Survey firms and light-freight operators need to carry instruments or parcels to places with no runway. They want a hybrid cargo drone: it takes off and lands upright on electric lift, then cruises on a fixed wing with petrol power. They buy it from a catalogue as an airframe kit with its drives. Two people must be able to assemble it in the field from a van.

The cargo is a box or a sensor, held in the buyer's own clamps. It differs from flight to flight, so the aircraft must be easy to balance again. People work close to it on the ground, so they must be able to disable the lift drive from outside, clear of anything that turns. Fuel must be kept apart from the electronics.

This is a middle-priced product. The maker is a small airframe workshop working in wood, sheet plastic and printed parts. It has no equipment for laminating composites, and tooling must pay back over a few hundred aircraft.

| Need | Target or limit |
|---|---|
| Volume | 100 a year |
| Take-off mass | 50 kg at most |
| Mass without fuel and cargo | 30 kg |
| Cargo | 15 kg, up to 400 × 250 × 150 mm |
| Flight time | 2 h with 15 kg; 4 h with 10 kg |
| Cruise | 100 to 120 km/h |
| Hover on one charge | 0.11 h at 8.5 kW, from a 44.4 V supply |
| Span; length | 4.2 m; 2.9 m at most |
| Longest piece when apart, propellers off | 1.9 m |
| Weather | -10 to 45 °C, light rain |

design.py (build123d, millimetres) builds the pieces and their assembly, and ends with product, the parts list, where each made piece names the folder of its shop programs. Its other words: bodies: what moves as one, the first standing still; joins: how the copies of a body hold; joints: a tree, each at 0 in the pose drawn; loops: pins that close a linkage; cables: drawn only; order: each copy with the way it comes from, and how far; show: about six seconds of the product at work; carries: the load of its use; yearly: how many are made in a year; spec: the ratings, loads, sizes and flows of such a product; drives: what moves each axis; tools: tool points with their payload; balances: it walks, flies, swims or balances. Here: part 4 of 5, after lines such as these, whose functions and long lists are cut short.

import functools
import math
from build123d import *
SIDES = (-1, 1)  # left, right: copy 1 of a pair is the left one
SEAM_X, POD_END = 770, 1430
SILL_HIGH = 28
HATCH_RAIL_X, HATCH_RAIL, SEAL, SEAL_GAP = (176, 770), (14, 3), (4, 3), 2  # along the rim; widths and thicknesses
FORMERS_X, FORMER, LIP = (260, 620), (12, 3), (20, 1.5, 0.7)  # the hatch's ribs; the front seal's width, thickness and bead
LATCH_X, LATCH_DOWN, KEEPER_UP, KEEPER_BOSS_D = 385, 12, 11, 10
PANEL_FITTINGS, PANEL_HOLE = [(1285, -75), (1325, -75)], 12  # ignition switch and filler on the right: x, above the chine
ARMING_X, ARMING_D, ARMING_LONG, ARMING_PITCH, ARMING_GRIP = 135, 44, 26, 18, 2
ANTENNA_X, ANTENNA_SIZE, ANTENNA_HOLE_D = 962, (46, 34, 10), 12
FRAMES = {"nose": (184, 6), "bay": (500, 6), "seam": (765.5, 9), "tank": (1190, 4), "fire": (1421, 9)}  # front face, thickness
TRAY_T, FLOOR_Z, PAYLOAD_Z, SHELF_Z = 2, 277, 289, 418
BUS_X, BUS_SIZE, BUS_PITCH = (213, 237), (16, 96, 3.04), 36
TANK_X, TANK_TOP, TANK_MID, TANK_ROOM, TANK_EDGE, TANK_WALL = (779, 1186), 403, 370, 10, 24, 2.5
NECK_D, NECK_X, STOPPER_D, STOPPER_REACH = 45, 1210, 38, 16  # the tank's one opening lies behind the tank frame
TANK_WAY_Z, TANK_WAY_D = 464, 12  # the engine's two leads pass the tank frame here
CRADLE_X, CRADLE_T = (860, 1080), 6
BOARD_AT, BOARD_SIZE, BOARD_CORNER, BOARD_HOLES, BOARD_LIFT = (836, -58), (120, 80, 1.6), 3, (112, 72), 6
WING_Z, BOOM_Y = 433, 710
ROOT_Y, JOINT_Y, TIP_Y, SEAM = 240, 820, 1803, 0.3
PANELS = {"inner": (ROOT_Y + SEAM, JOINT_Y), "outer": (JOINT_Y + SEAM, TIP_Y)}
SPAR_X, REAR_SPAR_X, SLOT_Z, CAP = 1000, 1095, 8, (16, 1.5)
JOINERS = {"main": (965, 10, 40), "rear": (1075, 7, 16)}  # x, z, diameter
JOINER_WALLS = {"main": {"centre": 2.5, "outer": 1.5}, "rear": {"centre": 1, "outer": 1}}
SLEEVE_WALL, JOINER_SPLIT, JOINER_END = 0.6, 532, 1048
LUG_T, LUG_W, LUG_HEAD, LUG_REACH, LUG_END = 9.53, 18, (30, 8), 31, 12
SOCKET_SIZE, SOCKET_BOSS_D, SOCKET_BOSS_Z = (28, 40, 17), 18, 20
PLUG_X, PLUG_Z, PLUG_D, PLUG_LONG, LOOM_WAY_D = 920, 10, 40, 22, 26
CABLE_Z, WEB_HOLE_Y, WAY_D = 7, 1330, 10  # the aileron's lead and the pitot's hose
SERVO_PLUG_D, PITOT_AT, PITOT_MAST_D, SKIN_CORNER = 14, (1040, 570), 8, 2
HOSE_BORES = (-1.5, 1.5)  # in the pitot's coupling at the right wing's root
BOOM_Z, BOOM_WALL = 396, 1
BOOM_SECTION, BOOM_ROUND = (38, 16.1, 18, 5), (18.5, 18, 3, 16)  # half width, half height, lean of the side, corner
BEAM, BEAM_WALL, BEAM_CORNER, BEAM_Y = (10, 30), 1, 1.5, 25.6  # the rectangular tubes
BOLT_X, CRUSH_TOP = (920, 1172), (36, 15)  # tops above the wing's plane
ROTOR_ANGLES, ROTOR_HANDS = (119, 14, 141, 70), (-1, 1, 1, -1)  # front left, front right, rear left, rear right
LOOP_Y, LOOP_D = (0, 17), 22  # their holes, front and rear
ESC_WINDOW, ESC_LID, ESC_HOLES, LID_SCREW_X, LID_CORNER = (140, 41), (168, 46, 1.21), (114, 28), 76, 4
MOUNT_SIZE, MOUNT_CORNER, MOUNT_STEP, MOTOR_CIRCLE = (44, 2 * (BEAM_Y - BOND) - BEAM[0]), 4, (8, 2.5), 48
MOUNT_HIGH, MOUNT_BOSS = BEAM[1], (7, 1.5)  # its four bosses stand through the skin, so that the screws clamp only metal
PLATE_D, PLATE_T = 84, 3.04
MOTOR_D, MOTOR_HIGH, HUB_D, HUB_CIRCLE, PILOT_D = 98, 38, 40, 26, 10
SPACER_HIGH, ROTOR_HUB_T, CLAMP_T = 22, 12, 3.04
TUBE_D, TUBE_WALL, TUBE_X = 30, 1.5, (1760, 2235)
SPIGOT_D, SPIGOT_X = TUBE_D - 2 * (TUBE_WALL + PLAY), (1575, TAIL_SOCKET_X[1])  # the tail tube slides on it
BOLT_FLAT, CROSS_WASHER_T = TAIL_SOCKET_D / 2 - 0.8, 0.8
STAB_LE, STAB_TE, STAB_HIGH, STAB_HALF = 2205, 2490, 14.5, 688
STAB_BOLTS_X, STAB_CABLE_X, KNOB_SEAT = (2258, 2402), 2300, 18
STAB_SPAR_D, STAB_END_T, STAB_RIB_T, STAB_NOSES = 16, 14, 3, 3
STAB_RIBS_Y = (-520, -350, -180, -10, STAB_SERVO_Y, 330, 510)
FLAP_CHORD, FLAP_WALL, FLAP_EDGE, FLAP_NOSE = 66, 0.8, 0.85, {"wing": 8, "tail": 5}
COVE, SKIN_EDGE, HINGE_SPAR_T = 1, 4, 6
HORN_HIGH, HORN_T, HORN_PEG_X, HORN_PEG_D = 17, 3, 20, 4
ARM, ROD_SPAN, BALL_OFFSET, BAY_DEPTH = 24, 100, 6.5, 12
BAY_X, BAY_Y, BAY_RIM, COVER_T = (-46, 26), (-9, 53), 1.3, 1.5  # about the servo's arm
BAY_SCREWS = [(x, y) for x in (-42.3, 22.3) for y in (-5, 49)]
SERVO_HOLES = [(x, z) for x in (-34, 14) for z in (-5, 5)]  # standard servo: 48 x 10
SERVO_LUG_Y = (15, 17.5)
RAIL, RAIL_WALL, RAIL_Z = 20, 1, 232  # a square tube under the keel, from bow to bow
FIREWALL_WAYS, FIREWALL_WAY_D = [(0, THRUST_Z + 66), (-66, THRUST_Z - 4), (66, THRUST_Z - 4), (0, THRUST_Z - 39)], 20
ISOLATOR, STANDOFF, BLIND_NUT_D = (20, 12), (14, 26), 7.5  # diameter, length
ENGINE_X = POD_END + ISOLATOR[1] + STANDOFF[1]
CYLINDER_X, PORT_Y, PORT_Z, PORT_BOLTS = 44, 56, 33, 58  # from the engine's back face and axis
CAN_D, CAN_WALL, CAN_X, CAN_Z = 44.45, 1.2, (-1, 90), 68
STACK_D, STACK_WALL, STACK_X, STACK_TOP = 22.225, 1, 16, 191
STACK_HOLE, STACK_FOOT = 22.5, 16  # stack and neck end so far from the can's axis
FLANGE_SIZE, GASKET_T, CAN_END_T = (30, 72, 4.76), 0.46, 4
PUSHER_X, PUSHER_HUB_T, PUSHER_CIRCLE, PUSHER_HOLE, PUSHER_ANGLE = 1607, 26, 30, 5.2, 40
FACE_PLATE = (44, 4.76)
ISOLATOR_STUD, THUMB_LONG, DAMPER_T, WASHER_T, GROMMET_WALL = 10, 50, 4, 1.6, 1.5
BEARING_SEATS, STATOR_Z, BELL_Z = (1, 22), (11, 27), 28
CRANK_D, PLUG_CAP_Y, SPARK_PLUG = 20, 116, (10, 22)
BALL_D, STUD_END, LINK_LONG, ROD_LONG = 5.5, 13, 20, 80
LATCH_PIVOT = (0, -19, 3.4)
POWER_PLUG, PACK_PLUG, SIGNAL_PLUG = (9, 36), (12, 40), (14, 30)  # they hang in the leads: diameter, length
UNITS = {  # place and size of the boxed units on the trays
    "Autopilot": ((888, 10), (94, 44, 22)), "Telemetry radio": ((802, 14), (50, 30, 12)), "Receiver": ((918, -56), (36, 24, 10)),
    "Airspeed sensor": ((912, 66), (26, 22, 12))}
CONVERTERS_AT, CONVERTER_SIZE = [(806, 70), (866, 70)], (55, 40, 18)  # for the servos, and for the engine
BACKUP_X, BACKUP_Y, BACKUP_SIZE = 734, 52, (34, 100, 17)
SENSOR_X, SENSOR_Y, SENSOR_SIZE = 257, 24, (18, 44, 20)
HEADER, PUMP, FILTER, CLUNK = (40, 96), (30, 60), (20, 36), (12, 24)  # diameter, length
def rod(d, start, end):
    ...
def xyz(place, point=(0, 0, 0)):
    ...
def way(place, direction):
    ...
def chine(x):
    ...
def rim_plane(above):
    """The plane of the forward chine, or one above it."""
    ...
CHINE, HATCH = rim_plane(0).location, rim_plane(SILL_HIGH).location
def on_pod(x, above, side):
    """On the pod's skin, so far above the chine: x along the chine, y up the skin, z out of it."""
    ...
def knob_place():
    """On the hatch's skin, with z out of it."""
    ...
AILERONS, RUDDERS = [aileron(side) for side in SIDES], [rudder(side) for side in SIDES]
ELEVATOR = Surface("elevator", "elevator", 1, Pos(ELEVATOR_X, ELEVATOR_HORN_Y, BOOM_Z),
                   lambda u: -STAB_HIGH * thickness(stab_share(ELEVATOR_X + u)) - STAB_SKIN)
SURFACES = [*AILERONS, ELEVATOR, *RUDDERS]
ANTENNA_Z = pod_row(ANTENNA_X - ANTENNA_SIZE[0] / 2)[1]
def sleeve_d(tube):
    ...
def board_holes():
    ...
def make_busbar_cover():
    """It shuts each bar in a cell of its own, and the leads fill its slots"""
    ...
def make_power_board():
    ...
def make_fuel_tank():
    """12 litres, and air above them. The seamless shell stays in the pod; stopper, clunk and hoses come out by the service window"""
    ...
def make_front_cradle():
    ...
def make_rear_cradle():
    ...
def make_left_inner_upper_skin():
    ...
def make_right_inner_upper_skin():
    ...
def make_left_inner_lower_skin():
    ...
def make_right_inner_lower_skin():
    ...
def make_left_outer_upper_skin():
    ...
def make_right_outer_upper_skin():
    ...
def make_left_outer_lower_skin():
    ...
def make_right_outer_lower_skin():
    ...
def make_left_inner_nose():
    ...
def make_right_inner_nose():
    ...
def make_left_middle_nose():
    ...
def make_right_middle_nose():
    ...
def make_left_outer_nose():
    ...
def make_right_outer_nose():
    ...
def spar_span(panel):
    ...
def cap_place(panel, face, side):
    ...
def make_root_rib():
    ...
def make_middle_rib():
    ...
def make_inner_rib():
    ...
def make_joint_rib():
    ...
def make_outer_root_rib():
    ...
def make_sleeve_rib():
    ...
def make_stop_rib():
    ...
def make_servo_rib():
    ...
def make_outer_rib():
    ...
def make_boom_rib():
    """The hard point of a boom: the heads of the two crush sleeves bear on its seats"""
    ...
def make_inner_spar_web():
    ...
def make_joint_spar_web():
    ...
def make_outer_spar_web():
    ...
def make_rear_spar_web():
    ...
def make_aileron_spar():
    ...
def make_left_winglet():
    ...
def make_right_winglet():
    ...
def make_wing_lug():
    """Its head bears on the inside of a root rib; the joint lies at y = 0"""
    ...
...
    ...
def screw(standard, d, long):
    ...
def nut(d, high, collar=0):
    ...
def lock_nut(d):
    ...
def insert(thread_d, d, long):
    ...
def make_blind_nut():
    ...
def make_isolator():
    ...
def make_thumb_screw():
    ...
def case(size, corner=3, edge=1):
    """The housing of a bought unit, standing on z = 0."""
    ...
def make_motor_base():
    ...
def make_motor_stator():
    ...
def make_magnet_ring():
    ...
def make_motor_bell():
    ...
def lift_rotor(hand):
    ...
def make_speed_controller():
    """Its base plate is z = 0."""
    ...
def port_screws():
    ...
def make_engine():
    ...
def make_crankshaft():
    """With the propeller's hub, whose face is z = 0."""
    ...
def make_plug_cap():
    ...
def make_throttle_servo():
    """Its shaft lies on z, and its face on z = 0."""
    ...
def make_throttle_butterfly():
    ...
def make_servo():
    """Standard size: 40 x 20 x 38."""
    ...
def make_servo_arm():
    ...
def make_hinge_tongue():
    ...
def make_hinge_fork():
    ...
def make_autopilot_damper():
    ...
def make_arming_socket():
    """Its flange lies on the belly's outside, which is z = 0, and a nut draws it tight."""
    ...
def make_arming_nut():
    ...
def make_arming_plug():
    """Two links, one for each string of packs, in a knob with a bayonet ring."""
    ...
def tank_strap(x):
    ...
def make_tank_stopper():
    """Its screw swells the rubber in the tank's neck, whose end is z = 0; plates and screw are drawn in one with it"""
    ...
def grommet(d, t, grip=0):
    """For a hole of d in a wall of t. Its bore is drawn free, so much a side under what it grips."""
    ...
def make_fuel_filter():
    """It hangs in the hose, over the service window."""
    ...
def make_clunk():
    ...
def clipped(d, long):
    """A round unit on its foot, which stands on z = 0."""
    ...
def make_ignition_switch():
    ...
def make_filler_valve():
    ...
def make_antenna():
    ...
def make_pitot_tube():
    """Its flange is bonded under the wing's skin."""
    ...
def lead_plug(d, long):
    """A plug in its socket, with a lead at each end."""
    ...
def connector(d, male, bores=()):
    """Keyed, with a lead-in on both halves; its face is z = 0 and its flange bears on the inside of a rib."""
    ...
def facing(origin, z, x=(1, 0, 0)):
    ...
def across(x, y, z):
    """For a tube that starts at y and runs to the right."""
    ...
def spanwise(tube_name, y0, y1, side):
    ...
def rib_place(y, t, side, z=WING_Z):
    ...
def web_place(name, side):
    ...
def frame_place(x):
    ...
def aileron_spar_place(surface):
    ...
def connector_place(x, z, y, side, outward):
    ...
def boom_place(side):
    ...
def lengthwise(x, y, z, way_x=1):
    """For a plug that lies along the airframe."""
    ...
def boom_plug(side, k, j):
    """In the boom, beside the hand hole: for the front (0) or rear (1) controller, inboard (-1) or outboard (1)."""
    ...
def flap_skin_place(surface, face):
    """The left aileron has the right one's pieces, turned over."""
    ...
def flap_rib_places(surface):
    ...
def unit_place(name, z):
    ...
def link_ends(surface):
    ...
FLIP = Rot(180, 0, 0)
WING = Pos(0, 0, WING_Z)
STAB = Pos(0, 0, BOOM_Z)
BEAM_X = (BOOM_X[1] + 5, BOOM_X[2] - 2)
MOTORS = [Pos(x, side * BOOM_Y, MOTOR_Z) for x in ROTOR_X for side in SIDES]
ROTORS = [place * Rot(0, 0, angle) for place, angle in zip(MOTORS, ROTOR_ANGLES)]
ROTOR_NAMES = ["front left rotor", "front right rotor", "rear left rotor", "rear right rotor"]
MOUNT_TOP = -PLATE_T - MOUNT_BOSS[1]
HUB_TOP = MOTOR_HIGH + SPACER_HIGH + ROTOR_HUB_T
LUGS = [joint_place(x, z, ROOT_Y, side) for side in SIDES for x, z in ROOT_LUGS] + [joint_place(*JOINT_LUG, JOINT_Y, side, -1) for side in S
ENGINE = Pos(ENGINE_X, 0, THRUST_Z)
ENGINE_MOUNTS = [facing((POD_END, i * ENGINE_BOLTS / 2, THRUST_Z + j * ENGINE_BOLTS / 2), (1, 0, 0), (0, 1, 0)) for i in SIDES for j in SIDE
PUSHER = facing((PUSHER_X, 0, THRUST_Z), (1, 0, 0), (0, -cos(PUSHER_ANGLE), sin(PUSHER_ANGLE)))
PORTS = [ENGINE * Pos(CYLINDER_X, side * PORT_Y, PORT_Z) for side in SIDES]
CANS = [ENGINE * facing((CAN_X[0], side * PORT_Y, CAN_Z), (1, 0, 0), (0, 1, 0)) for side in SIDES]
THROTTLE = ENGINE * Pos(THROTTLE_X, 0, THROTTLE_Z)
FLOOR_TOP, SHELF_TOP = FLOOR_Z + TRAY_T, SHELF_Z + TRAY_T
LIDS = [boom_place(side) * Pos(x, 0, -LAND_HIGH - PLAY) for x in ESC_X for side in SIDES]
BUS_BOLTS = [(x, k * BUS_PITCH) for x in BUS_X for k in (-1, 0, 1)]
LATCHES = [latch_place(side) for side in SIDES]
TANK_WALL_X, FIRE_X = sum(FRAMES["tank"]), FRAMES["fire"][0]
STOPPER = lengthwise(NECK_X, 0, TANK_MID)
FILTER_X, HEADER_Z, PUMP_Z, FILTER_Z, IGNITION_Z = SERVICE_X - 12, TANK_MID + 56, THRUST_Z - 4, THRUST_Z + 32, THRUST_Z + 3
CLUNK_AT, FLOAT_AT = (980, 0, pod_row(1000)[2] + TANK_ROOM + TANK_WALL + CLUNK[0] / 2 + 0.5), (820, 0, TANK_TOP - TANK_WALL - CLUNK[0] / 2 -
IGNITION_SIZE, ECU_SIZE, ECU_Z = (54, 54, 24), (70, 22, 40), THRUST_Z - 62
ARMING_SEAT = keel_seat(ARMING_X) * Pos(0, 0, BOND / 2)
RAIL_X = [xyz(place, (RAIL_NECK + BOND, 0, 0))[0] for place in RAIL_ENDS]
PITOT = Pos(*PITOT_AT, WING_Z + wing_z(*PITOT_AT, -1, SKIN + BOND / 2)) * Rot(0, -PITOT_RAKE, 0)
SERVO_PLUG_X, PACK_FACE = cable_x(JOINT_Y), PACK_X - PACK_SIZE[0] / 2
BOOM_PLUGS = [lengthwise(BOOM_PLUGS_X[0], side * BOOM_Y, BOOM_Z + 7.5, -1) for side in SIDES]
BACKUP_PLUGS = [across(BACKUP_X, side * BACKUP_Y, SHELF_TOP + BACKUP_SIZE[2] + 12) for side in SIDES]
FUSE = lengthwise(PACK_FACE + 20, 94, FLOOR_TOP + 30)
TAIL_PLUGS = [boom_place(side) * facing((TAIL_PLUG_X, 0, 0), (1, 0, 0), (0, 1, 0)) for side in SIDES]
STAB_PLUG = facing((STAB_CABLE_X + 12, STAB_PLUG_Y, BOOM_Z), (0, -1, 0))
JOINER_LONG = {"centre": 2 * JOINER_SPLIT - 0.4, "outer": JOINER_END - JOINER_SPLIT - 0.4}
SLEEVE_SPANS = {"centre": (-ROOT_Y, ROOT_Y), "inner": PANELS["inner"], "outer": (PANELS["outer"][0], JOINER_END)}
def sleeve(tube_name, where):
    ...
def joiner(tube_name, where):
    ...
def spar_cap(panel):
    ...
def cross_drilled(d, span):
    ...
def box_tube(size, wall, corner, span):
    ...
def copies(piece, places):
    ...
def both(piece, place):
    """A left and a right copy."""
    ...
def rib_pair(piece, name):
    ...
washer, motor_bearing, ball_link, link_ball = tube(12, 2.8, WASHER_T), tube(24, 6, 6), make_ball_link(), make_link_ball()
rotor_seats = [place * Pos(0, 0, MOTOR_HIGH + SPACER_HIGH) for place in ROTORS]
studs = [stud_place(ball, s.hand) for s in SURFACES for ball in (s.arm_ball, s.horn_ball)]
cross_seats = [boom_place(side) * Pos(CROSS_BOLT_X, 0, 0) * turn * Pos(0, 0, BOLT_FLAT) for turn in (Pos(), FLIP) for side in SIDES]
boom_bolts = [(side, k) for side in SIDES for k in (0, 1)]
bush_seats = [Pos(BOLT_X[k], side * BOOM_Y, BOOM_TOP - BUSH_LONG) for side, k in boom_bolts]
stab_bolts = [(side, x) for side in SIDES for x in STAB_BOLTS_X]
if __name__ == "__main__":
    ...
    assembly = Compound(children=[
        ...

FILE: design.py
        *copies(screw("ISO7380", 5, 16), [Pos(x, y, FLOOR_Z) * FLIP for x, y in BUS_BOLTS]),  # Terminal screw

        *copies(lock_nut(5), [Pos(x, y, FLOOR_TOP + BUS_SIZE[2]) for x, y in BUS_BOLTS]),  # Terminal nut
        Pos(0, 0, FLOOR_TOP) * make_busbar_cover(),  # Busbar cover-1
        ARMING_SEAT * make_arming_socket(),  # Arming socket-1
        ARMING_SEAT * Pos(0, 0, -ARMING_GRIP) * make_arming_nut(),  # Arming nut-1
        ARMING_SEAT * Pos(0, 0, 2) * make_arming_plug(),  # Arming plug-1
        *both(case(SENSOR_SIZE), lambda side: Pos(SENSOR_X, side * SENSOR_Y, FLOOR_TOP)),  # Current sensor
        FUSE * lead_plug(*POWER_PLUG),  # Converter fuse-1
        Pos(*BOARD_AT, SHELF_TOP + BOARD_LIFT) * make_power_board(),  # Power board-1
        *copies(tube(6, 1.3, BOARD_LIFT), [Pos(x, y, SHELF_TOP) for x, y in board_holes()]),  # Board spacer
        *copies(screw("ISO7380", 3, 16), [Pos(x, y, SHELF_Z) * FLIP for x, y in board_holes()]),  # Board screw
        *copies(lock_nut(3), [Pos(x, y, SHELF_TOP + BOARD_LIFT + BOARD_SIZE[2]) for x, y in board_holes()]),  # Board nut
        unit_place("Autopilot", SHELF_TOP) * make_autopilot_damper(),  # Autopilot damper-1
        unit_place("Autopilot", SHELF_TOP + DAMPER_T) * case(UNITS["Autopilot"][1], 4, 3),  # Autopilot-1
        unit_place("Telemetry radio", SHELF_TOP) * case(UNITS["Telemetry radio"][1]),  # Telemetry radio-1
        unit_place("Receiver", SHELF_TOP) * case(UNITS["Receiver"][1]),  # Receiver-1
        unit_place("Airspeed sensor", SHELF_TOP) * case(UNITS["Airspeed sensor"][1]),  # Airspeed sensor-1
        *copies(case(CONVERTER_SIZE), [Pos(*at, SHELF_TOP) for at in CONVERTERS_AT]),  # Converter
        *both(case(BACKUP_SIZE), lambda side: Pos(BACKUP_X, side * BACKUP_Y, SHELF_TOP)),  # Backup battery
        *copies(lead_plug(*POWER_PLUG), BACKUP_PLUGS),  # Backup plug
        Pos(ANTENNA_X, 0, ANTENNA_Z + 0.05) * make_antenna(),  # Satellite antenna-1
        PITOT * make_pitot_tube(),  # Pitot tube-1

        Pos() * make_fuel_tank(),  # Fuel tank-1
        frame_place(CRADLE_X[0]) * make_front_cradle(),  # Front cradle-1
        frame_place(CRADLE_X[1]) * make_rear_cradle(),  # Rear cradle-1
        Pos() * tank_strap(CRADLE_X[0]),  # Front tank strap-1
        Pos() * tank_strap(CRADLE_X[1]),  # Rear tank strap-1
        STOPPER * make_tank_stopper(),  # Tank stopper-1
        lengthwise(*CLUNK_AT) * make_clunk(),  # Clunk-1
        lengthwise(*FLOAT_AT) * make_clunk(),  # Float valve-1
        lengthwise(TANK_WALL_X, 0, TANK_MID) * grommet(NECK_D + 2 * GROMMET_WALL, FRAMES["tank"][1], 0.5),  # Neck grommet-1
        lengthwise(TANK_WALL_X, 0, TANK_WAY_Z) * grommet(TANK_WAY_D, FRAMES["tank"][1]),  # Lead grommet-1
        facing((TANK_WALL_X, 0, HEADER_Z), (1, 0, 0), (0, 0, -1)) * clipped(*HEADER),  # Header tank-1
        facing((FIRE_X, 0, PUMP_Z), (-1, 0, 0), (0, 0, 1)) * clipped(*PUMP),  # Fuel pump-1
        across(FILTER_X, 0, FILTER_Z) * make_fuel_filter(),  # Fuel filter-1
        on_pod(*PANEL_FITTINGS[0], 1) * make_ignition_switch(),  # Ignition switch-1
        on_pod(*PANEL_FITTINGS[1], 1) * make_filler_valve(),  # Filler valve-1
        lengthwise(POD_END, 0, IGNITION_Z) * case(IGNITION_SIZE),  # Ignition module-1
        lengthwise(FIRE_X, 0, ECU_Z, -1) * case(ECU_SIZE),  # Engine control unit-1

        *copies(make_blind_nut(), [place * Pos(0, 0, -FRAMES["fire"][1]) for place in ENGINE_MOUNTS]),  # Blind nut
        *copies(grommet(FIREWALL_WAY_D, FRAMES["fire"][1]), [facing((POD_END, y, z), (1, 0, 0), (0, 1, 0)) for y, z in FIREWALL_WAYS]),  # Grommet
        *copies(make_isolator(), ENGINE_MOUNTS),  # Isolator
        *copies(make_standoff(), [place * Pos(0, 0, ISOLATOR[1]) for place in ENGINE_MOUNTS]),  # Standoff
        *copies(screw("ISO4762", 6, 20), [place * Pos(0, 0, ENGINE_X - POD_END + 6) for place in ENGINE_MOUNTS]),  # Engine screw, thread lock
        ENGINE * make_engine(),  # Engine-1
        PUSHER * make_crankshaft(),  # Crankshaft-1
        *both(make_plug_cap(), lambda side: ENGINE * facing((CYLINDER_X, side * PLUG_CAP_Y, 0), (0, side, 0))),  # Spark plug cap
        THROTTLE * facing((-19, 0, 0), (1, 0, 0), (0, 0, 1)) * make_throttle_servo(),  # Throttle servo-1
        THROTTLE * make_throttle_butterfly(),  # Throttle butterfly-1
        *copies(make_exhaust_gasket(), PORTS),  # Exhaust gasket
        *copies(make_silencer_flange(), [place * Pos(0, 0, GASKET_T) for place in PORTS]),  # Silencer flange
        *copies(make_silencer_neck(), [place * Pos(0, 0, GASKET_T + 1) for place in PORTS]),  # Silencer neck
        *copies(make_silencer_can(), CANS),  # Silencer can
        *copies(make_silencer_end(), [place * end for place in CANS for end in (FLIP, Pos(0, 0, CAN_X[1] - CAN_X[0]))]),  # Silencer end
        *both(make_silencer_stack(), lambda side: ENGINE * Pos(STACK_X, side * PORT_Y, CAN_Z + STACK_FOOT)),  # Silencer stack
        *copies(screw("ISO4762", 5, 16), [ENGINE * Pos(x, y, PORT_Z + GASKET_T + FLANGE_SIZE[2]) for x, y in port_screws()]),  # Silencer screw, thread lock
        PUSHER * Pos(0, 0, PUSHER_HUB_T) * FLIP * make_pusher_propeller(),  # Pusher propeller-1
        PUSHER * Pos(0, 0, PUSHER_HUB_T) * make_face_plate(),  # Face plate-1
        *copies(screw("ISO4762", 5, 40), [PUSHER * Pos(x, y, PUSHER_HUB_T + FACE_PLATE[1]) for x, y in pusher_holes()]),  # Pusher screw, thread lock

        WING * make_left_inner_upper_skin(),  # Left inner upper skin-1
        WING * make_right_inner_upper_skin(),  # Right inner upper skin-1
        WING * make_left_inner_lower_skin(),  # Left inner lower skin-1
        WING * make_right_inner_lower_skin(),  # Right inner lower skin-1
        WING * make_left_outer_upper_skin(),  # Left outer upper skin-1
        WING * make_right_outer_upper_skin(),  # Right outer upper skin-1
        WING * make_left_outer_lower_skin(),  # Left outer lower skin-1
        WING * make_right_outer_lower_skin(),  # Right outer lower skin-1
        WING * make_left_inner_nose(),  # Left inner nose-1
        WING * make_right_inner_nose(),  # Right inner nose-1
        WING * make_left_middle_nose(),  # Left middle nose-1
        WING * make_right_middle_nose(),  # Right middle nose-1
        WING * make_left_outer_nose(),  # Left outer nose-1
        WING * make_right_outer_nose(),  # Right outer nose-1
        WING * make_left_winglet(),  # Left winglet-1
        WING * make_right_winglet(),  # Right winglet-1
        *rib_pair(make_root_rib(), "root"),  # Root rib
        *rib_pair(make_middle_rib(), "middle"),  # Middle rib
        *rib_pair(make_inner_rib(), "inner"),  # Inner rib
        *rib_pair(make_joint_rib(), "joint"),  # Joint rib
        *rib_pair(make_outer_root_rib(), "outer root"),  # Outer root rib
        *rib_pair(make_sleeve_rib(), "sleeve"),  # Sleeve rib
        *rib_pair(make_stop_rib(), "stop"),  # Stop rib
        *rib_pair(make_servo_rib(), "servo"),  # Servo rib
        *rib_pair(make_outer_rib(), "outer"),  # Outer rib
        *rib_pair(make_boom_rib(), "boom"),  # Boom rib
        *both(make_inner_spar_web(), lambda side: web_place("inner", side)),  # Inner spar web
        *both(make_joint_spar_web(), lambda side: web_place("joint", side)),  # Joint spar web
        *both(make_rear_spar_web(), lambda side: web_place("rear", side)),  # Rear spar web
        *both(make_outer_spar_web(), lambda side: web_place("outer", side)),  # Outer spar web
        *copies(make_aileron_spar(), map(aileron_spar_place, AILERONS)),  # Aileron spar
        *copies(spar_cap("inner"), [cap_place("inner", face, side) for side in SIDES for face in SIDES]),  # Inner spar cap
        *copies(spar_cap("outer"), [cap_place("outer", face, side) for side in SIDES for face in SIDES]),  # Outer spar cap
        spanwise("main", *SLEEVE_SPANS["centre"], 1) * sleeve("main", "centre"),  # Centre main sleeve-1
        spanwise("rear", *SLEEVE_SPANS["centre"], 1) * sleeve("rear", "centre"),  # Centre rear sleeve-1
        *both(sleeve("main", "inner"), lambda side: spanwise("main", *SLEEVE_SPANS["inner"], side)),  # Inner main sleeve
        *both(sleeve("rear", "inner"), lambda side: spanwise("rear", *SLEEVE_SPANS["inner"], side)),  # Inner rear sleeve
        *both(sleeve("main", "outer"), lambda side: spanwise("main", *SLEEVE_SPANS["outer"], side)),  # Outer main sleeve
        *both(sleeve("rear", "outer"), lambda side: spanwise("rear", *SLEEVE_SPANS["outer"], side)),  # Outer rear sleeve
        spanwise("main", 0, JOINER_LONG["centre"] / 2, -1) * joiner("main", "centre"),  # Centre main joiner-1
        spanwise("rear", 0, JOINER_LONG["centre"] / 2, -1) * joiner("rear", "centre"),  # Centre rear joiner-1
        *both(joiner("main", "outer"), lambda side: spanwise("main", JOINER_SPLIT + 0.2, JOINER_END - 0.2, side)),  # Outer main joiner
        *both(joiner("rear", "outer"), lambda side: spanwise("rear", JOINER_SPLIT + 0.2, JOINER_END - 0.2, side)),  # Outer rear joiner
        *copies(make_wing_lug(), [place * Pos(0, 0, -LUG_T / 2) for place in LUGS]),  # Wing lug
        *copies(make_lug_socket(), LUGS),  # Lug socket
        *copies(washer, [place * Pos(0, -LUG_REACH, SOCKET_BOSS_Z) for place in LUGS]),  # Wing washer
        *copies(screw("ISO7380", 6, 25), [place * Pos(0, -LUG_REACH, SOCKET_BOSS_Z + WASHER_T) for place in LUGS]),  # Wing screw, nylon patch
        *both(connector(PLUG_D, False), lambda side: connector_place(PLUG_X, PLUG_Z, ROOT_Y, side, 1)),  # Root socket
        *both(connector(PLUG_D, True), lambda side: connector_place(PLUG_X, PLUG_Z, ROOT_Y + SEAM, side, -1)),  # Root plug
        connector_place(PITOT_AT[0], CABLE_Z, ROOT_Y, 1, 1) * connector(SERVO_PLUG_D, False, HOSE_BORES),  # Hose socket-1
        connector_place(PITOT_AT[0], CABLE_Z, ROOT_Y + SEAM, 1, -1) * connector(SERVO_PLUG_D, True, HOSE_BORES),  # Hose plug-1
        *both(connector(SERVO_PLUG_D, False), lambda side: connector_place(SERVO_PLUG_X, CABLE_Z, JOINT_Y, side, 1)),  # Panel socket
        *both(connector(SERVO_PLUG_D, True), lambda side: connector_place(SERVO_PLUG_X, CABLE_Z, JOINT_Y + SEAM, side, -1)),  # Panel plug
        *copies(lead_plug(*POWER_PLUG), [boom_plug(side, k, j) for side in SIDES for k in (0, 1) for j in SIDES]),  # Boom power plug
        *copies(lead_plug(*SIGNAL_PLUG), [*BOOM_PLUGS, *TAIL_PLUGS, STAB_PLUG]),  # Signal plug
        *both(make_front_crush_sleeve(), lambda side: Pos(BOLT_X[0], side * BOOM_Y, WING_Z + CRUSH_TOP[0]) * FLIP),  # Front crush sleeve
        *both(make_rear_crush_sleeve(), lambda side: Pos(BOLT_X[1], side * BOOM_Y, WING_Z + CRUSH_TOP[1]) * FLIP),  # Rear crush sleeve

        *both(make_boom_top(), boom_place),  # Boom top
        *both(make_boom_bottom(), lambda side: boom_place(side) * FLIP),  # Boom bottom
        *copies(box_tube(BEAM, BEAM_WALL, BEAM_CORNER, BEAM_X), [lengthwise(BEAM_X[0], side * BOOM_Y + j * BEAM_Y, BOOM_Z) for side in SIDES for j in SIDES]),  # Boom tube
        *copies(make_boom_block(), [boom_place(side) * Pos(BOLT_X[k], 0, 0) for side, k in boom_bolts]),  # Boom block
        *copies(grommet(LOOP_D, BOOM_WALL), [boom_place(side) * Pos(loop_x(k), LOOP_Y[k], -BOOM_SECTION[1]) * FLIP for side in SIDES for k in (0, 1)]),  # Phase grommet
        *both(make_saddle(), lambda side: Pos(0, side * BOOM_Y, WING_Z)),  # Saddle
        *both(screw("ISO4762", 6, 100), lambda side: Pos(BOLT_X[0], side * BOOM_Y, WING_Z + CRUSH_TOP[0])),  # Front boom bolt
        *both(screw("ISO4762", 6, 80), lambda side: Pos(BOLT_X[1], side * BOOM_Y, WING_Z + CRUSH_TOP[1])),  # Rear boom bolt
        *copies(make_boom_bush(), bush_seats),  # Boom bush
        *copies(lock_nut(6), [place * FLIP for place in bush_seats]),  # Boom nut
        *copies(make_speed_controller(), LIDS),  # Speed controller
        *copies(make_controller_lid(), [lid * FLIP for lid in LIDS]),  # Controller lid
        *copies(screw("ISO7380", 3, 6), [lid * Pos(x, y, -ESC_LID[2]) * FLIP for lid in LIDS for x, y in controller_holes()]),  # Controller screw, nylon patch
        *copies(screw("TAPPING", 2.2, 9.5), [lid * Pos(x, y, -ESC_LID[2]) * FLIP for lid in LIDS for x, y in lid_holes()]),  # Lid screw
        *copies(make_motor_mount(), [place * Pos(0, 0, MOUNT_TOP) for place in MOTORS]),  # Motor mount
        *copies(make_motor_plate(), [place * Pos(0, 0, -PLATE_T) for place in MOTORS]),  # Motor plate
        *copies(screw("ISO4762", 4, 40), [place * Pos(x, y, MOUNT_TOP - MOUNT_HIGH + MOUNT_STEP[1]) * FLIP for place in MOTORS for x, y in motor_holes()]),  # Motor screw, nylon patch
        *copies(make_motor_base(), MOTORS),  # Motor base
        *copies(make_motor_stator(), MOTORS),  # Motor stator
        *copies(motor_bearing, [place * Pos(0, 0, z) for place in MOTORS for z in BEARING_SEATS]),  # Motor bearing
        *copies(make_motor_bell(), ROTORS),  # Motor bell
        *copies(make_magnet_ring(), ROTORS),  # Magnet ring
        *copies(make_rotor_spacer(), [place * Pos(0, 0, MOTOR_HIGH) for place in ROTORS]),  # Rotor spacer
        *copies(lift_rotor(-1), [place for place, hand in zip(rotor_seats, ROTOR_HANDS) if hand < 0]),  # Clockwise propeller
        *copies(lift_rotor(1), [place for place, hand in zip(rotor_seats, ROTOR_HANDS) if hand > 0]),  # Anticlockwise propeller
        *copies(make_clamp_plate(), [place * Pos(0, 0, HUB_TOP) for place in ROTORS]),  # Clamp plate
        *copies(screw("ISO4762", 4, 45), [place * Pos(x, y, HUB_TOP + CLAMP_T) for place in ROTORS for x, y in hub_holes()]),  # Rotor screw, thread lock
        *both(make_tail_socket(), boom_place),  # Tail socket
        *both(make_spigot_block(), lambda side: Pos(SPIGOT_X[0], side * BOOM_Y, BOOM_Z)),  # Spigot block
        *both(cross_drilled(SPIGOT_D, SPIGOT_X), lambda side: lengthwise(SPIGOT_X[0], side * BOOM_Y, BOOM_Z)),  # Tail spigot
        *both(cross_drilled(TUBE_D, TUBE_X), lambda side: lengthwise(TUBE_X[0], side * BOOM_Y, BOOM_Z)),  # Tail tube
        *copies(tube(9, 2.35, CROSS_WASHER_T), cross_seats),  # Cross washer
        *copies(screw("ISO7380", 4, 45), [place * Pos(0, 0, CROSS_WASHER_T) for place in cross_seats[:2]]),  # Cross bolt
        *copies(lock_nut(4), [place * Pos(0, 0, CROSS_WASHER_T) for place in cross_seats[2:]]),  # Cross nut

        Pos(0, -BOOM_Y, 0) * make_left_fin_root(),  # Left fin root-1
        Pos(0, BOOM_Y, 0) * make_right_fin_root(),  # Right fin root-1
        Pos(0, -BOOM_Y, 0) * make_left_fin(),  # Left fin-1
        Pos(0, BOOM_Y, 0) * make_right_fin(),  # Right fin-1
        STAB * make_stabiliser_upper_skin(),  # Stabiliser upper skin-1
        STAB * make_stabiliser_lower_skin(),  # Stabiliser lower skin-1
        *copies(make_stabiliser_nose(), [STAB * Pos(0, k * STAB_NOSE_PITCH - STAB_HALF) for k in range(STAB_NOSES)]),  # Stabiliser nose
        *copies(make_stabiliser_rib(), [rib_place(y, STAB_RIB_T, 1, BOOM_Z) for y in STAB_RIBS_Y]),  # Stabiliser rib
        *both(make_stabiliser_end(), lambda side: facing((0, side * STAB_HALF, BOOM_Z), (0, -side, 0))),  # Stabiliser end
        across(STAB_BOLTS_X[0], STAB_END_T - STAB_HALF, BOOM_Z) * tube(STAB_SPAR_D, 1, 2 * (STAB_HALF - STAB_END_T)),  # Stabiliser spar-1
        Pos(STAB_SPAR_X + HINGE_SPAR_T / 2, 0, BOOM_Z) * make_elevator_spar(),  # Elevator spar-1
        *copies(insert(6, 7, 10), [facing((x, side * STAB_HALF, BOOM_Z), (0, side, 0)) for side, x in stab_bolts]),  # Stabiliser insert
        *copies(make_thumb_screw(), [facing((x, side * (BOOM_Y + KNOB_SEAT), BOOM_Z), (0, side, 0)) for side, x in stab_bolts]),  # Thumb screw

        *copies(make_aileron_nose(), [s.flap * (FLIP if s.hand < 0 else Pos()) for s in AILERONS]),  # Aileron nose
        *copies(make_aileron_upper_skin(), [flap_skin_place(s, 1) for s in AILERONS]),  # Aileron upper skin
        *copies(make_aileron_lower_skin(), [flap_skin_place(s, -1) for s in AILERONS]),  # Aileron lower skin
        *copies(make_aileron_rib(), [place for s in AILERONS for place in flap_rib_places(s)]),  # Aileron rib
        ELEVATOR.flap * make_elevator_nose(),  # Elevator nose-1
        flap_skin_place(ELEVATOR, 1) * make_elevator_upper_skin(),  # Elevator upper skin-1
        flap_skin_place(ELEVATOR, -1) * make_elevator_lower_skin(),  # Elevator lower skin-1
        *copies(make_elevator_rib(), flap_rib_places(ELEVATOR)),  # Elevator rib
        RUDDERS[0].flap * make_left_rudder(),  # Left rudder-1
        RUDDERS[1].flap * make_right_rudder(),  # Right rudder-1
        *copies(make_hinge_tongue(), [s.hinge * Pos(0, y, 0) for s in SURFACES for y in s.hinges]),  # Hinge tongue
        *copies(make_hinge_fork(), [s.flap * Pos(0, y, 0) for s in SURFACES for y in s.hinges]),  # Hinge fork
        *copies(make_horn(), [s.horn for s in SURFACES]),  # Horn
        *copies(make_servo_frame(), [s.bay * Pos(0, -sum(BAY_Y) * (s.hand < 0), 0) for s in SURFACES]),  # Servo frame
        *copies(make_left_servo_cover(), [s.bay for s in SURFACES if s.hand < 0]),  # Left servo cover
        *copies(make_right_servo_cover(), [s.bay for s in SURFACES if s.hand > 0]),  # Right servo cover
        *copies(screw("TAPPING", 2.2, 6.5), [s.in_bay(x, y, -BAY_DEPTH) * FLIP for s in SURFACES for x, y in BAY_SCREWS]),  # Cover screw
        *copies(make_servo(), [s.bay * (FLIP if s.hand < 0 else Pos()) for s in SURFACES]),  # Servo
        *copies(make_servo_arm(), [s.arm * Rot(0, 0, 180 * (s.hand < 0)) for s in SURFACES]),  # Servo arm
        *copies(screw("TAPPING", 2.9, 9.5), [s.in_bay(x, SERVO_LUG_Y[0], z) * Rot(90 * s.hand, 0, 0) for s in SURFACES for x, z in SERVO_HOLES]),  # Servo screw
        *copies(rod(3, (0, 0, -ROD_LONG), (0, 0, 0)), [s.rod * Pos((s.span + ROD_LONG) / 2, 0, 0) * Rot(0, 90, 0) for s in SURFACES]),  # Pushrod
        *copies(ball_link, [s.rod * end for s in SURFACES for end in link_ends(s)]),  # Ball link
        *copies(nut(3, 1.5), [s.rod * end * facing((LINK_LONG, 0, 0), (1, 0, 0), (0, 0, 1)) for s in SURFACES for end in link_ends(s)]),  # Jam nut
        *copies(link_ball, studs),  # Link ball
        *copies(lock_nut(3), [place * Pos(0, 0, BALL_OFFSET + HORN_T / 2) for place in studs]),  # Link nut
    ])


# ---------------------------------------------------------------- the product

WHITE, BLACK, ANODISED, CARBON, STEEL = "white paint", "black plastic", "black anodised", "#1c1c1e plastic", "blackened steel"
HANDS = ("Left", "Right")


def made(material, finish, *names):
    return {name: {"folder": name.lower().replace(" ", "_"), "material": material, "finish": finish} for name in names}


def bought(name, finish, material, grams, *threads, **more):
    return {"bought": name, "finish": finish, "material": material, "grams": round(grams, 1), **({"threads": list(threads)} if threads else {}), **more}


def standard(name, finish="stainless steel"):
    return {"bought": name, "finish": finish}


def thread(male, d, start, end):
    return {"male": male, "d": d, "pitch": {3: 0.5, 4: 0.7, 5: 0.8, 6: 1, ARMING_D: 1.5}[d], "from": list(start), "to": list(end)}


def carbon_tube(d, wall, long, note=""):
    return bought(f"carbon fibre tube {d:g} x {wall:g}, {long:.0f} long{note}", CARBON, "carbon fibre", 0.00155 * math.pi * (d - wall) * wall * long)


def carbon_strip(size, long):
    return bought(f"pultruded carbon fibre strip {size[0]:g} x {size[1]:g}, {long:.0f} long", CARBON, "carbon fibre", 0.00155 * size[0] * size[1] * long)


def carbon_box(size, wall, span):
    long = span[1] - span[0]
    return bought(f"rectangular carbon fibre tube {size[1]:g} x {size[0]:g} x {wall:g}, {long:.0f} long", CARBON, "carbon fibre", 0.00155 * 2 * (sum(size) - 2 * wall) * wall * long)


def handed(*names):
    return [f"{hand} {name}" for name in names for hand in HANDS]


def some(name, *numbers):
    return [f"{name}-{n}" for n in numbers]


def run(name, k, each):
    """The copies of the k-th set, counted from 0, of so many each."""
    return some(name, *range(k * each + 1, (k + 1) * each + 1))


MOTOR = "brushless outrunner motor 9016, 160 rpm/V, 44.4 V, 4 kW"
PETROL = "two-stroke petrol engine 100 cc, 7 kW, opposed twin, fuel injection, Hall sensor and throttle servo with potentiometer"
SERVO = "standard servo 8.4 V, 1.7 N m, metal gears 300:1, potentiometer"
LINK, HINGE, LATCH = "ball joint M3 with stud", "pinned nylon hinge point 3 mm", "over-centre hasp latch"
ARMING = "sealed two-pole anti-spark arming plug with bayonet lock and panel socket, 60 V, 2 x 200 A"

pieces = {
    **made("ASA", WHITE, "Fore belly", "Fore top", "Aft belly", "Deck", "Hatch", "Boom top", "Boom bottom"),
    **made("plywood", WHITE, *handed("inner upper skin", "inner lower skin", "outer upper skin", "outer lower skin"), "Stabiliser upper skin", "Stabiliser lower skin",
           "Aileron upper skin", "Aileron lower skin", "Aileron rib", "Elevator upper skin", "Elevator lower skin", "Elevator rib"),
    **made("PA12", WHITE, "Saddle", "Service cover", "Tail socket", "Horn", "Servo frame", "Stabiliser nose", "Hatch knob",
           *handed("hatch block", "winglet", "fin root", "fin", "rudder", "servo cover", "inner nose", "middle nose", "outer nose")),
    **made("PA12", "white plastic", "Screw block", "Boom block", "Spigot block", "Stabiliser end", "Tray clip", "Front rail end", "Rear rail end"),
    **made("PA12", BLACK, "Lug socket", "Busbar cover"),
    **made("spruce", "spruce", "Cleat"),
    **made("plywood", "plywood", "Coaming", "Nose frame", "Bay frame", "Seam frame", "Seam panel", "Tank frame", "Tank cover", "Centre rib", "Stub rib", "Front cradle", "Rear cradle",
           "Pack frame", "First bow frame", "Second bow frame", "Third bow frame", "Fourth bow frame", "Chine stringer",
           "Hatch rail", "Front hatch former", "Rear hatch former", "Joint spar web", "Middle rib", "Boom rib",
           "Root rib", "Inner rib", "Joint rib", "Outer root rib", "Sleeve rib", "Stop rib", "Servo rib", "Outer rib", "Inner spar web",
           "Rear spar web", "Outer spar web", "Stabiliser rib"),
    **made("plywood", WHITE, "Aileron spar"), **made("spruce", WHITE, "Elevator spar", "Aileron nose", "Elevator nose"), **made("plywood", "dark grey paint", "Firewall"),
    **made("phenolic laminate", CARBON, "Battery tray", "Payload tray", "Avionics tray"),
    **made("aluminium 7075-T6", "black paint", "Front bow", "Rear bow"), **made("aluminium 6061-T6", WHITE, "Controller lid", "Front crush sleeve", "Rear crush sleeve"),
    **made("aluminium 6061-T6", ANODISED, "Boom bush", "Motor mount", "Motor plate", "Rotor spacer"),
    **made("aluminium 6061-T6", "aluminium", "Belly plate", "Standoff", "Face plate", "Clamp plate", "Wing lug",
           "Silencer flange", "Silencer neck", "Silencer can", "Silencer end", "Silencer stack"),
    **made("copper", "tin", "Busbar"), **made("copper", "copper", "Exhaust gasket"), **made("HDPE", "#e8e6dc plastic", "Fuel tank"),
    **made("beech", "#dc9f5c paint", "Pusher propeller"), **made("FR4", "green plastic", "Power board"), **made("foam", "dark grey rubber", "Autopilot damper"),

    "Motor base": bought(MOTOR, ANODISED, "aluminium", 70, *[thread(False, 4, (x, y, 0), (x, y, 10)) for x, y in motor_holes()]),
    "Motor stator": bought(MOTOR, "copper", "steel", 250),
    "Motor bearing": bought(MOTOR, "steel", "steel", 10),
    "Motor bell": bought(MOTOR, "#e3a55a paint", "aluminium", 75, *[thread(False, 4, (x, y, MOTOR_HIGH), (x, y, 29)) for x, y in hub_holes()]),
    "Magnet ring": bought(MOTOR, STEEL, "steel", 115),
    "Speed controller": bought("brushless speed controller 12S 44.4 V 200 A with heat sink", ANODISED, "aluminium", 190,
                               *[thread(False, 3, (x, y, 0), (x, y, 6)) for x, y in controller_holes()]),
    "Clockwise propeller": bought("carbon propeller 30 x 9.2 clockwise", "#74747a plastic", "carbon fibre", 100),
    "Anticlockwise propeller": bought("carbon propeller 30 x 9.2 anticlockwise", "#74747a plastic", "carbon fibre", 100),
    "Engine": bought(PETROL, "aluminium", "aluminium", 1850, *[thread(False, 5, (x, y, PORT_Z), (x, y, PORT_Z - 12)) for x, y in port_screws()]),
    "Crankshaft": bought(PETROL, STEEL, "steel", 520, *[thread(False, 5, (x, y, 0), (x, y, -12)) for x, y in pusher_holes()]),
    "Spark plug cap": bought("shielded spark plug cap with suppression resistor", "stainless steel", "silicone", 35),
    "Throttle servo": bought(PETROL, BLACK, "PA6", 35),
    "Throttle butterfly": bought(PETROL, "brass", "brass", 8),
    "Ignition module": bought("potted twin capacitor-discharge ignition 6 to 8.4 V 1 A", "aluminium", "aluminium", 130),
    "Engine control unit": bought("sealed fuel injection control unit 6 to 8.4 V with cylinder temperature input", BLACK, "PA6", 80),
    "Fuel pump": bought("sealed brushless petrol pump 6 to 8.4 V 3 bar with regulator", "aluminium", "aluminium", 90),
    "Fuel filter": bought("petrol filter for 3 mm hose", "aluminium", "aluminium", 15),
    "Tank stopper": bought(f"expanding tank stopper {STOPPER_D}, FKM between two clamp plates, with three tubes for 3 mm hose", "black rubber", "rubber FKM", 35),
    "Clunk": bought("felt clunk for 3 mm hose", "brass", "brass", 14), "Float valve": bought("float vent valve for 3 mm hose", "white plastic", "acetal (POM)", 3),
    "Header tank": bought("nylon air-trap header tank 110 ml for petrol", "#e8e6dc plastic", "PA6", 35),
    "Neck grommet": bought(f"NBR grommet for a pipe of {NECK_D}", "black rubber", "rubber NBR", 3),
    "Lead grommet": bought(f"NBR membrane grommet for a hole of {TANK_WAY_D}", "black rubber", "rubber NBR", 1),
    "Sill seal": bought(f"self-adhesive closed-cell EPDM foam tape {SEAL[0]} x {SEAL[1]}, 600 long", "dark grey rubber", "foam", 1),

    "Lip seal": bought(f"self-adhesive EPDM flap seal {LIP[0]} x {LIP[1]} with bead, 350 long", "dark grey rubber", "rubber EPDM", 13),
    "Filler valve": bought("self-closing fuel filler valve", "aluminium", "aluminium", 8),
    "Ignition switch": bought("sealed toggle switch 12 V 10 A, ignition stop", "stainless steel", "stainless steel", 12),
    "Isolator": bought("silicone isolator 20 x 12, two studs M6 with locking patch", "black rubber", "silicone", 16, thread(True, 6, (0, 0, 0), (0, 0, -ISOLATOR_STUD)),
                       thread(True, 6, (0, 0, ISOLATOR[1]), (0, 0, ISOLATOR[1] + ISOLATOR_STUD))),
    "Grommet": bought(f"FKM cable grommet for a hole of {FIREWALL_WAY_D}", "black rubber", "rubber FKM", 2),
    "Phase grommet": bought(f"EPDM cable grommet for a hole of {LOOP_D}", "black rubber", "rubber EPDM", 1),
    "Blind nut": bought("blind nut M6", "zinc steel", "steel", 4, thread(False, 6, (0, 0, -1.2), (0, 0, 8))),
    "Servo": bought(SERVO, BLACK, "PA6", 60), "Servo arm": bought(SERVO, ANODISED, "aluminium", 5),
    "Ball link": bought(LINK, BLACK, "PA6", 1, thread(False, 3, (LINK_LONG, 0, 0), (7.5, 0, 0))),
    "Link ball": bought(LINK, "stainless steel", "stainless steel", 1.2, thread(True, 3, (0, 0, BALL_OFFSET - HORN_T / 2), (0, 0, STUD_END))),
    "Hinge tongue": bought(HINGE, "white plastic", "PA6", 0.3), "Hinge fork": bought(HINGE, "white plastic", "PA6", 0.3),
    "Latch base": bought(LATCH, "stainless steel", "stainless steel", 4), "Latch lever": bought(LATCH, "stainless steel", "stainless steel", 6),
    "Thumb screw": bought(f"nylon thumb screw M6x{THUMB_LONG}", "white plastic", "PA6", 4, thread(True, 6, (0, 0, 0), (0, 0, -THUMB_LONG))),
    "Lift pack": bought("lithium polymer battery 6S 22.2 V 14 Ah with protection and thermistor", "#2a4f9b plastic", "lithium polymer", 1750),
    "Backup battery": bought("lithium polymer battery 2S 7.4 V 2.2 Ah with protection and thermistor", "#2a4f9b plastic", "lithium polymer", 115),
    "Converter": bought("step-down converter 44.4 V to 8.2 V 25 A with heat sink and backup battery input", ANODISED, "aluminium", 74),
    "Converter fuse": bought("in-line fuse 58 V 10 A", BLACK, "PA6", 6), "Backup plug": bought("keyed plug and socket XT30, 2 x 15 A", "#e0b81e plastic", "PA6", 3),
    "Pack strap": bought("hook-and-loop strap 20 wide", "black fabric", "fabric", 10),
    "Front tank strap": bought("hook-and-loop strap 20 wide, 800 long", "black fabric", "fabric", 14),
    "Rear tank strap": bought("hook-and-loop strap 20 wide, 750 long", "black fabric", "fabric", 13),
    "Arming socket": bought(ARMING, BLACK, "PA6", 55, thread(True, ARMING_D, (0, 0, 0), (0, 0, 1 - ARMING_LONG))), "Arming plug": bought(ARMING, "#c0281e plastic", "PA6", 45),
    "Arming nut": bought(f"nylon panel nut M{ARMING_D}x1.5", BLACK, "PA6", 4, thread(False, ARMING_D, (0, 0, 0), (0, 0, -5))),
    "Current sensor": bought("Hall current and voltage sensor 60 V 300 A with fuse 250 A", BLACK, "PA6", 45),
    "Autopilot": bought("autopilot 5 V 3 W with inertial sensors and barometer", "#e07a1e plastic", "ABS", 75),
    "Telemetry radio": bought("telemetry radio 5 V 1 W", "dark grey plastic", "ABS", 25), "Receiver": bought("radio control receiver 5 V", BLACK, "ABS", 12),
    "Airspeed sensor": bought("differential pressure sensor 5 V", BLACK, "ABS", 8), "Pitot tube": bought("pitot-static tube with flanged mast", "aluminium", "aluminium", 14),
    "Satellite antenna": bought("satellite receiver with antenna and compass 5 V", "dark grey plastic", "ASA", 35),
    "Root socket": bought("floating blind-mate socket 4 x 100 A and 12 x 3 A", BLACK, "PA6", 40), "Root plug": bought("blind-mate plug 4 x 100 A and 12 x 3 A", BLACK, "PA6", 40),
    "Hose socket": bought("nylon blind-mate twin hose socket with O-rings", "white plastic", "PA6", 4),
    "Hose plug": bought("nylon blind-mate twin hose plug", "white plastic", "PA6", 4),
    "Panel socket": bought("keyed socket 3 x 5 A", BLACK, "PA6", 4), "Panel plug": bought("keyed plug 3 x 5 A", BLACK, "PA6", 4),
    "Boom power plug": bought("insulated bullet plug and socket 6 mm 60 V 120 A", BLACK, "PA6", 8),
    "Pack plug": bought("insulated, polarised bullet plug and socket 8 mm 60 V 200 A", BLACK, "PA6", 14),
    "Signal plug": bought("keyed latching plug and socket 12 x 3 A", BLACK, "PA6", 5),
    "Board spacer": bought("nylon spacer 6 x 3.4 x 6", "white plastic", "PA6", 0.2),
    **{f"{where.title()} {name} sleeve": carbon_tube(sleeve_d(name), SLEEVE_WALL, y1 - y0) for name in JOINERS for where, (y0, y1) in SLEEVE_SPANS.items()},
    **{f"{where.title()} {name} joiner": carbon_tube(JOINERS[name][2], JOINER_WALLS[name][where], long) for name in JOINERS for where, long in JOINER_LONG.items()},
    **{f"{panel.title()} spar cap": carbon_strip(CAP, spar_span(panel)[1] - spar_span(panel)[0]) for panel in PANELS},
    "Boom tube": carbon_box(BEAM, BEAM_WALL, BEAM_X), "Cargo rail": carbon_box((RAIL, RAIL), RAIL_WALL, RAIL_X),
    "Tail spigot": carbon_tube(SPIGOT_D, TUBE_WALL, SPIGOT_X[1] - SPIGOT_X[0], ", roll-wrapped, ground to telescope, cross-drilled"),
    "Tail tube": carbon_tube(TUBE_D, TUBE_WALL, TUBE_X[1] - TUBE_X[0], ", cross-drilled"),
    "Stabiliser spar": carbon_tube(STAB_SPAR_D, 1, 2 * (STAB_HALF - STAB_END_T)),

    "Latch screw": standard("TAPPING 2.2x9.5"), "Service screw": standard("TAPPING 2.2x9.5"), "Lid screw": standard("TAPPING 2.2x9.5"),
    "Cover screw": standard("TAPPING 2.2x6.5"), "Controller screw, nylon patch": standard("ISO7380 M3x6"),
    "Tray screw": standard("TAPPING 2.9x9.5"), "Servo screw": standard("TAPPING 2.9x9.5"),
    "Keeper insert": standard("INSERT M4x6", "brass"), "Stabiliser insert": standard("INSERT M6x10", "brass"), "Keeper screw, thread lock": standard("ISO4762 M4x6", STEEL),
    "Bow screw, nylon patch": standard("ISO7380 M6x20", STEEL), "Wing screw, nylon patch": standard("ISO7380 M6x25", STEEL),
    "Rail screw, nylon patch": standard("ISO7380 M6x25", STEEL), "Front boom bolt": standard("ISO4762 M6x100", STEEL), "Rear boom bolt": standard("ISO4762 M6x80", STEEL),
    "Wing washer": standard("ISO7089 M6", STEEL), "Bow washer": standard("ISO7089 M6", STEEL), "Rail washer": standard("ISO7089 M6", STEEL), "Cross washer": standard("ISO7089 M4"),
    "Boom nut": standard("ISO7040 M6"), "Cross bolt": standard("ISO7380 M4x45"), "Cross nut": standard("ISO10511 M4"),
    "Terminal screw": standard("ISO7380 M5x16"), "Terminal nut": standard("ISO7040 M5"), "Board screw": standard("ISO7380 M3x16"), "Board nut": standard("ISO10511 M3"),
    "Engine screw, thread lock": standard("ISO4762 M6x20", STEEL), "Silencer screw, thread lock": standard("ISO4762 M5x16"),
    "Pusher screw, thread lock": standard("ISO4762 M5x40", STEEL), "Motor screw, nylon patch": standard("ISO4762 M4x40", STEEL),
    "Rotor screw, thread lock": standard("ISO4762 M4x45", STEEL), "Pushrod": standard(f"ROD M3x{ROD_LONG}"), "Link nut": standard("ISO10511 M3"),
    "Jam nut": standard("ISO4035 M3"),
}

bodies, joints, loops, drives, joins, order = {"frame": ["Fore belly-1"]}, [], [], [], [], []
UP, DOWN, AFT, AHEAD = [0, 0, 1], [0, 0, -1], [1, 0, 0], [-1, 0, 0]


def join(how, copy, *others):
    joins.extend([copy, other, how] for other in others)


def put(copies_, source=None, travel=60):
    names = [copies_] if isinstance(copies_, str) else list(copies_)
    return {"put": names, **({"from": [round(v, 5) for v in source], "travel": travel} if source else {})}


def led(copy, *path):
    return {"put": [copy], "path": [list(move) for move in path]}


def group(name, *steps_):
    order.append({"group": name, "steps": list(steps_)})
    return "@" + name


def hinge_joint(name, place, axis, **more):
    joints.append({"name": name, "type": "hinge", "on": "frame", "moves": name, "at": xyz(place), "axis": way(place, axis), **more})


# Lift rotors and pusher
PROPELLERS = ["Clockwise propeller-1", "Anticlockwise propeller-1", "Anticlockwise propeller-2", "Clockwise propeller-2"]
for k, name in enumerate(ROTOR_NAMES):
    n = k + 1
    bodies[name] = [f"Motor bell-{n}", f"Magnet ring-{n}", f"Rotor spacer-{n}", PROPELLERS[k], f"Clamp plate-{n}", *run("Rotor screw, thread lock", k, 4)]
    hinge_joint(name, MOTORS[k] * Pos(0, 0, 15), (0, 0, ROTOR_HANDS[k]))
    drives.append({"joint": name, "by": [f"Motor stator-{n}", f"Magnet ring-{n}"], "rated": 4.4, "peak": 7.5, "speed": 7100 * 6})
bodies["pusher"] = ["Crankshaft-1", "Pusher propeller-1", "Face plate-1", *run("Pusher screw, thread lock", 0, 6)]
hinge_joint("pusher", PUSHER * Pos(0, 0, -40), (0, 0, -1))  # the engine has no starter: it is started from outside
drives.append({"joint": "pusher", "by": ["Engine-1", "Crankshaft-1"], "rated": 8, "peak": 10, "speed": 7000 * 6})
bodies["throttle"] = ["Throttle butterfly-1"]
hinge_joint("throttle", THROTTLE, (1, 0, 0), range=[0, 75])
drives.append({"joint": "throttle", "by": ["Throttle servo-1", "Throttle butterfly-1"], "rated": 0.3, "peak": 0.5, "speed": 400})

# Control surfaces: servo arm, pushrod and horn make a four-bar loop
COVERS = ["Left servo cover-1", "Right servo cover-1", "Right servo cover-2", "Left servo cover-2", "Right servo cover-3"]
HINGE_SPARS = ["Aileron spar-1", "Aileron spar-2", "Elevator spar-1", "Left fin-1", "Right fin-1"]
fit_surface, count = {}, 0
for k, s in enumerate(SURFACES):
    n, blade = k + 1, [s.name.capitalize() + "-1"]
    blade_steps = [put(blade)]
    if s.kind != "rudder":
        kind, m = s.kind.title(), k % 2
        nose, upper, lower, ribs = *[f"{kind} {name}-{m + 1}" for name in ("nose", "upper skin", "lower skin")], run(f"{kind} rib", m, 4)
        blade = [nose, upper, *ribs, lower]
        blade_steps = [put(nose), put(lower, way(s.flap, DOWN), 20), put(ribs, way(s.flap, UP), 20), put(upper, way(s.flap, UP), 20)]
        join("glue", lower, nose, upper, *ribs)
        join("glue", upper, nose, *ribs)
    numbers = range(count + 1, (count := count + len(s.hinges)) + 1)
    tongues, forks = some("Hinge tongue", *numbers), some("Hinge fork", *numbers)
    balls, links, nuts, jams = (run(name, k, 2) for name in ("Link ball", "Ball link", "Link nut", "Jam nut"))
    bodies[s.name] = [*blade, f"Horn-{n}", balls[1], nuts[1], *forks]
    bodies[s.name + " servo"] = [f"Servo arm-{n}", balls[0], nuts[0]]
    bodies[s.name + " pushrod"] = [f"Pushrod-{n}", *links, *jams]
    hinge_joint(s.name, s.hinge * Pos(0, s.hinges[0], 0), (0, 1, 0), range=s.range)
    hinge_joint(s.name + " servo", s.in_bay(0, 8, 0), (0, 1, 0))
    joints.append({"name": s.name + " pushrod", "type": "ball", "on": s.name + " servo", "moves": s.name + " pushrod", "at": xyz(s.arm_ball), "axis": way(s.rod, (1, 0, 0))})
    loops.append({"between": [s.name + " pushrod", s.name], "type": "ball", "at": xyz(s.horn_ball), "axis": way(s.hinge, (0, 1, 0))})
    lever = (HORN_HIGH + FLAP_NOSE[s.profile]) / ARM
    drives.append({"joint": s.name, "by": [f"Servo-{n}", f"Servo arm-{n}"], "rated": round(1.4 * lever, 2), "peak": round(1.7 * lever, 2), "speed": round(400 / lever)})
    join("glue", blade[0], *forks)
    join("glue", blade[-1], f"Horn-{n}")
    join("glue", HINGE_SPARS[k], *tongues)
    outside, arm_side = way(s.bay, (0, 0, -1)), way(s.bay, (0, -s.hand, 0))
    hinged = group(s.name, *blade_steps, *[put(halves_, way(s.flap, (-1, 0, 0)), 30) for halves_ in zip(tongues, forks)], put(f"Horn-{n}", way(s.horn, (0, 0, -1)), 20))
    mounted = group(s.name + " servo", put(COVERS[k]), put([f"Servo-{n}", f"Servo arm-{n}"], way(s.bay, (0, 0, 1)), 60),
                    put(run("Servo screw", k, 4), arm_side, 40))
    linked = group(s.name + " pushrod", put(f"Pushrod-{n}"),
                   *[put(what, way(s.rod, (end, 0, 0)), 20) for j, end in enumerate(SIDES) for what in (jams[j], [links[j], balls[j]])])
    fit_surface[s.name] = [put(f"Servo frame-{n}", outside, 30), put(hinged, way(s.hinge, (1, 0, 0)), 90), put(mounted, outside, 50), put(run("Cover screw", k, 4), outside, 20),
                           put(linked, arm_side, 20), put(nuts[0], way(s.bay, (0, s.hand, 0)), 12), put(nuts[1], way(s.hinge, (0, s.hand, 0)), 12)]

# Hatch and latches
HATCH_WAY = tuple(rim_plane(0).z_dir)
HATCH_RAILS, HATCH_FORMERS = some("Hatch rail", 1, 2), ["Front hatch former-1", "Rear hatch former-1"]
bodies["hatch"] = ["Hatch-1", "Hatch knob-1", *HATCH_RAILS, *HATCH_FORMERS, "Left hatch block-1", "Right hatch block-1", *some("Keeper insert", 1, 2), *some("Keeper screw, thread lock", 1, 2)]
join("glue", "Hatch-1", "Hatch knob-1", *HATCH_RAILS, *HATCH_FORMERS)
for copy in HATCH_FORMERS:
    join("glue", copy, *HATCH_RAILS)
hatch_steps, latch_steps = [put("Hatch-1"), put("Hatch knob-1", way(knob_place(), UP), 15)], []
for k, (hand, place) in enumerate(zip(HANDS, LATCHES)):
    n, name, out = k + 1, hand.lower() + " latch", way(place, (0, 0, 1))
    bodies[name] = [f"Latch lever-{n}"]  # its spring link draws the hatch down past centre; lever and link are drawn as one
    hinge_joint(name, place * Pos(LATCH_PIVOT), (1, 0, 0), range=[0, 90], holds_by=[f"Latch lever-{n}", f"Latch base-{n}"])
    join("glue", f"{hand} hatch block-1", "Hatch-1", HATCH_RAILS[k])
    join("press", f"{hand} hatch block-1", f"Keeper insert-{n}")  # knurled, and melted in
    hatch_steps += [put(f"{hand} hatch block-1", way(place, (0, 0, -1)), 50), put(f"Keeper insert-{n}", out, 15), put(f"Keeper screw, thread lock-{n}", out, 15)]
    latch_steps += [put([f"Latch base-{n}", f"Latch lever-{n}"], out, 20), put(run("Latch screw", k, 2), out, 20)]
joints.append({"name": "hatch", "type": "slide", "on": "frame", "moves": "hatch", "at": [LATCH_X, 0, chine(LATCH_X) + SILL_HIGH], "axis": HATCH_WAY,
               "range": [0, 200], "loose": True, "after": {"left latch": 90, "right latch": 90}})
hatch = group("hatch", *hatch_steps, put(HATCH_FORMERS, DOWN, 120), put(HATCH_RAILS, way(HATCH, DOWN), 30))

# Pod
CENTRE_SLEEVES = ["Centre main sleeve-1", "Centre rear sleeve-1"]
COAMINGS, FORE_FRAMES = some("Coaming", 1, 2), ["Nose frame-1", "Bay frame-1", "Seam frame-1"]
BOW_FRAMES, REAR_BOW_FRAMES, STRINGERS = ["First bow frame-1", "Second bow frame-1"], ["Third bow frame-1", "Fourth bow frame-1"], some("Chine stringer", 1, 2)
join("glue", "Fore belly-1", "Fore top-1", *FORE_FRAMES, "Pack frame-1", *BOW_FRAMES, "Belly plate-1", "Aft belly-1")
join("glue", "Belly plate-1", *BOW_FRAMES)
for copy in REAR_BOW_FRAMES:
    join("glue", copy, "Belly plate-2", "Aft belly-1")
for copy in STRINGERS:
    join("glue", copy, "Fore belly-1", "Fore top-1", *FORE_FRAMES[:2])
join("glue", "Fore top-1", "Lip seal-1")
join("glue", "Cargo rail-1", "Front rail end-1", "Rear rail end-1")
join("glue", "Fore top-1", *COAMINGS, *FORE_FRAMES[:2], *some("Screw block", 1, 2))
for n, copy in enumerate(COAMINGS, 1):
    join("glue", copy, *FORE_FRAMES, f"Sill seal-{n}")
join("glue", "Aft belly-1", "Tank frame-1", "Firewall-1", "Belly plate-2", "Front cradle-1", "Rear cradle-1", "Deck-1", *some("Stub rib", 1, 2),
     *some("Screw block", 3, 4))
join("glue", "Aft belly-1", "Ignition switch-1", "Filler valve-1")  # each has a panel nut on its neck
join("glue", "Deck-1", "Seam frame-1", "Tank frame-1", "Firewall-1", *some("Stub rib", 1, 2), "Satellite antenna-1")
join("glue", "Seam panel-1", "Seam frame-1")
join("glue", "Tank cover-1", "Aft belly-1", "Seam frame-1", "Tank frame-1", *some("Centre rib", 1, 2))  # with a fillet of epoxy all round
for n in (1, 2):
    join("glue", f"Centre rib-{n}", "Seam frame-1", "Tank frame-1", *CENTRE_SLEEVES, f"Tray clip-{n}")
    join("glue", f"Stub rib-{n}", *CENTRE_SLEEVES, *run("Lug socket", n - 1, 2), f"Root socket-{n}")
for n, frame in enumerate(("Nose", "Bay", "Bay", "Seam", "Seam"), 1):
    join("glue", f"Cleat-{n}", f"{frame} frame-1")
for end in ("Front", "Rear"):
    join("tie", f"{end} tank strap-1", "Fuel tank-1")  # drawn tight through a buckle
    join("glue", f"{end} tank strap-1", f"{end} cradle-1")
join("press", "Fuel tank-1", "Tank stopper-1")
join("glue", "Stub rib-2", "Hose socket-1")
join("glue", "Root rib-2", "Hose plug-1")
join("press", "Engine-1", *some("Spark plug cap", 1, 2))
for k in (0, 1):
    for strap in run("Pack strap", k, 2):
        join("tie", strap, "Battery tray-1", *run("Lift pack", k, 2))  # drawn tight through a buckle
# The boxed units and the backup batteries stick on self-adhesive hook-and-loop pads, and pull off by hand
SHELF_UNITS = ["Autopilot damper-1", "Telemetry radio-1", "Receiver-1", "Airspeed sensor-1", *some("Converter", 1, 2), *some("Backup battery", 1, 2)]
join("glue", "Avionics tray-1", *SHELF_UNITS)
join("glue", "Autopilot damper-1", "Autopilot-1")
join("glue", "Battery tray-1", *some("Current sensor", 1, 2))
join("glue", "Fore belly-1", "Arming socket-1")  # sealant under its flange
join("press", "Arming socket-1", "Arming plug-1")  # its four sprung contacts grip; the bayonet ring that locks it isn't drawn
join("glue", "Firewall-1", "Ignition module-1", "Engine control unit-1")
# Header tank and pump snap into clips, and only the clips are bonded; each is drawn in one with its clip
join("glue", "Tank frame-1", "Header tank-1", "Neck grommet-1", "Lead grommet-1")
join("glue", "Firewall-1", "Fuel pump-1")
join("glue", "Firewall-1", *run("Blind nut", 0, 4), *run("Grommet", 0, 4))  # the nuts also bite in with prongs

tank = group("tank", put("Fuel tank-1"), *[led(copy, (0, 0, TANK_MID - z), (NECK_X + 10 - x, 0, 0)) for copy, (x, _, z) in (("Float valve-1", FLOAT_AT), ("Clunk-1", CLUNK_AT))],
             put("Tank stopper-1", AFT, 30), {"put": ["Front tank strap-1"], "in_place": "tied"}, {"put": ["Rear tank strap-1"], "in_place": "tied"},
             put("Tank frame-1", AFT, 50), put(["Neck grommet-1", "Lead grommet-1", "Header tank-1"], AFT, 50))
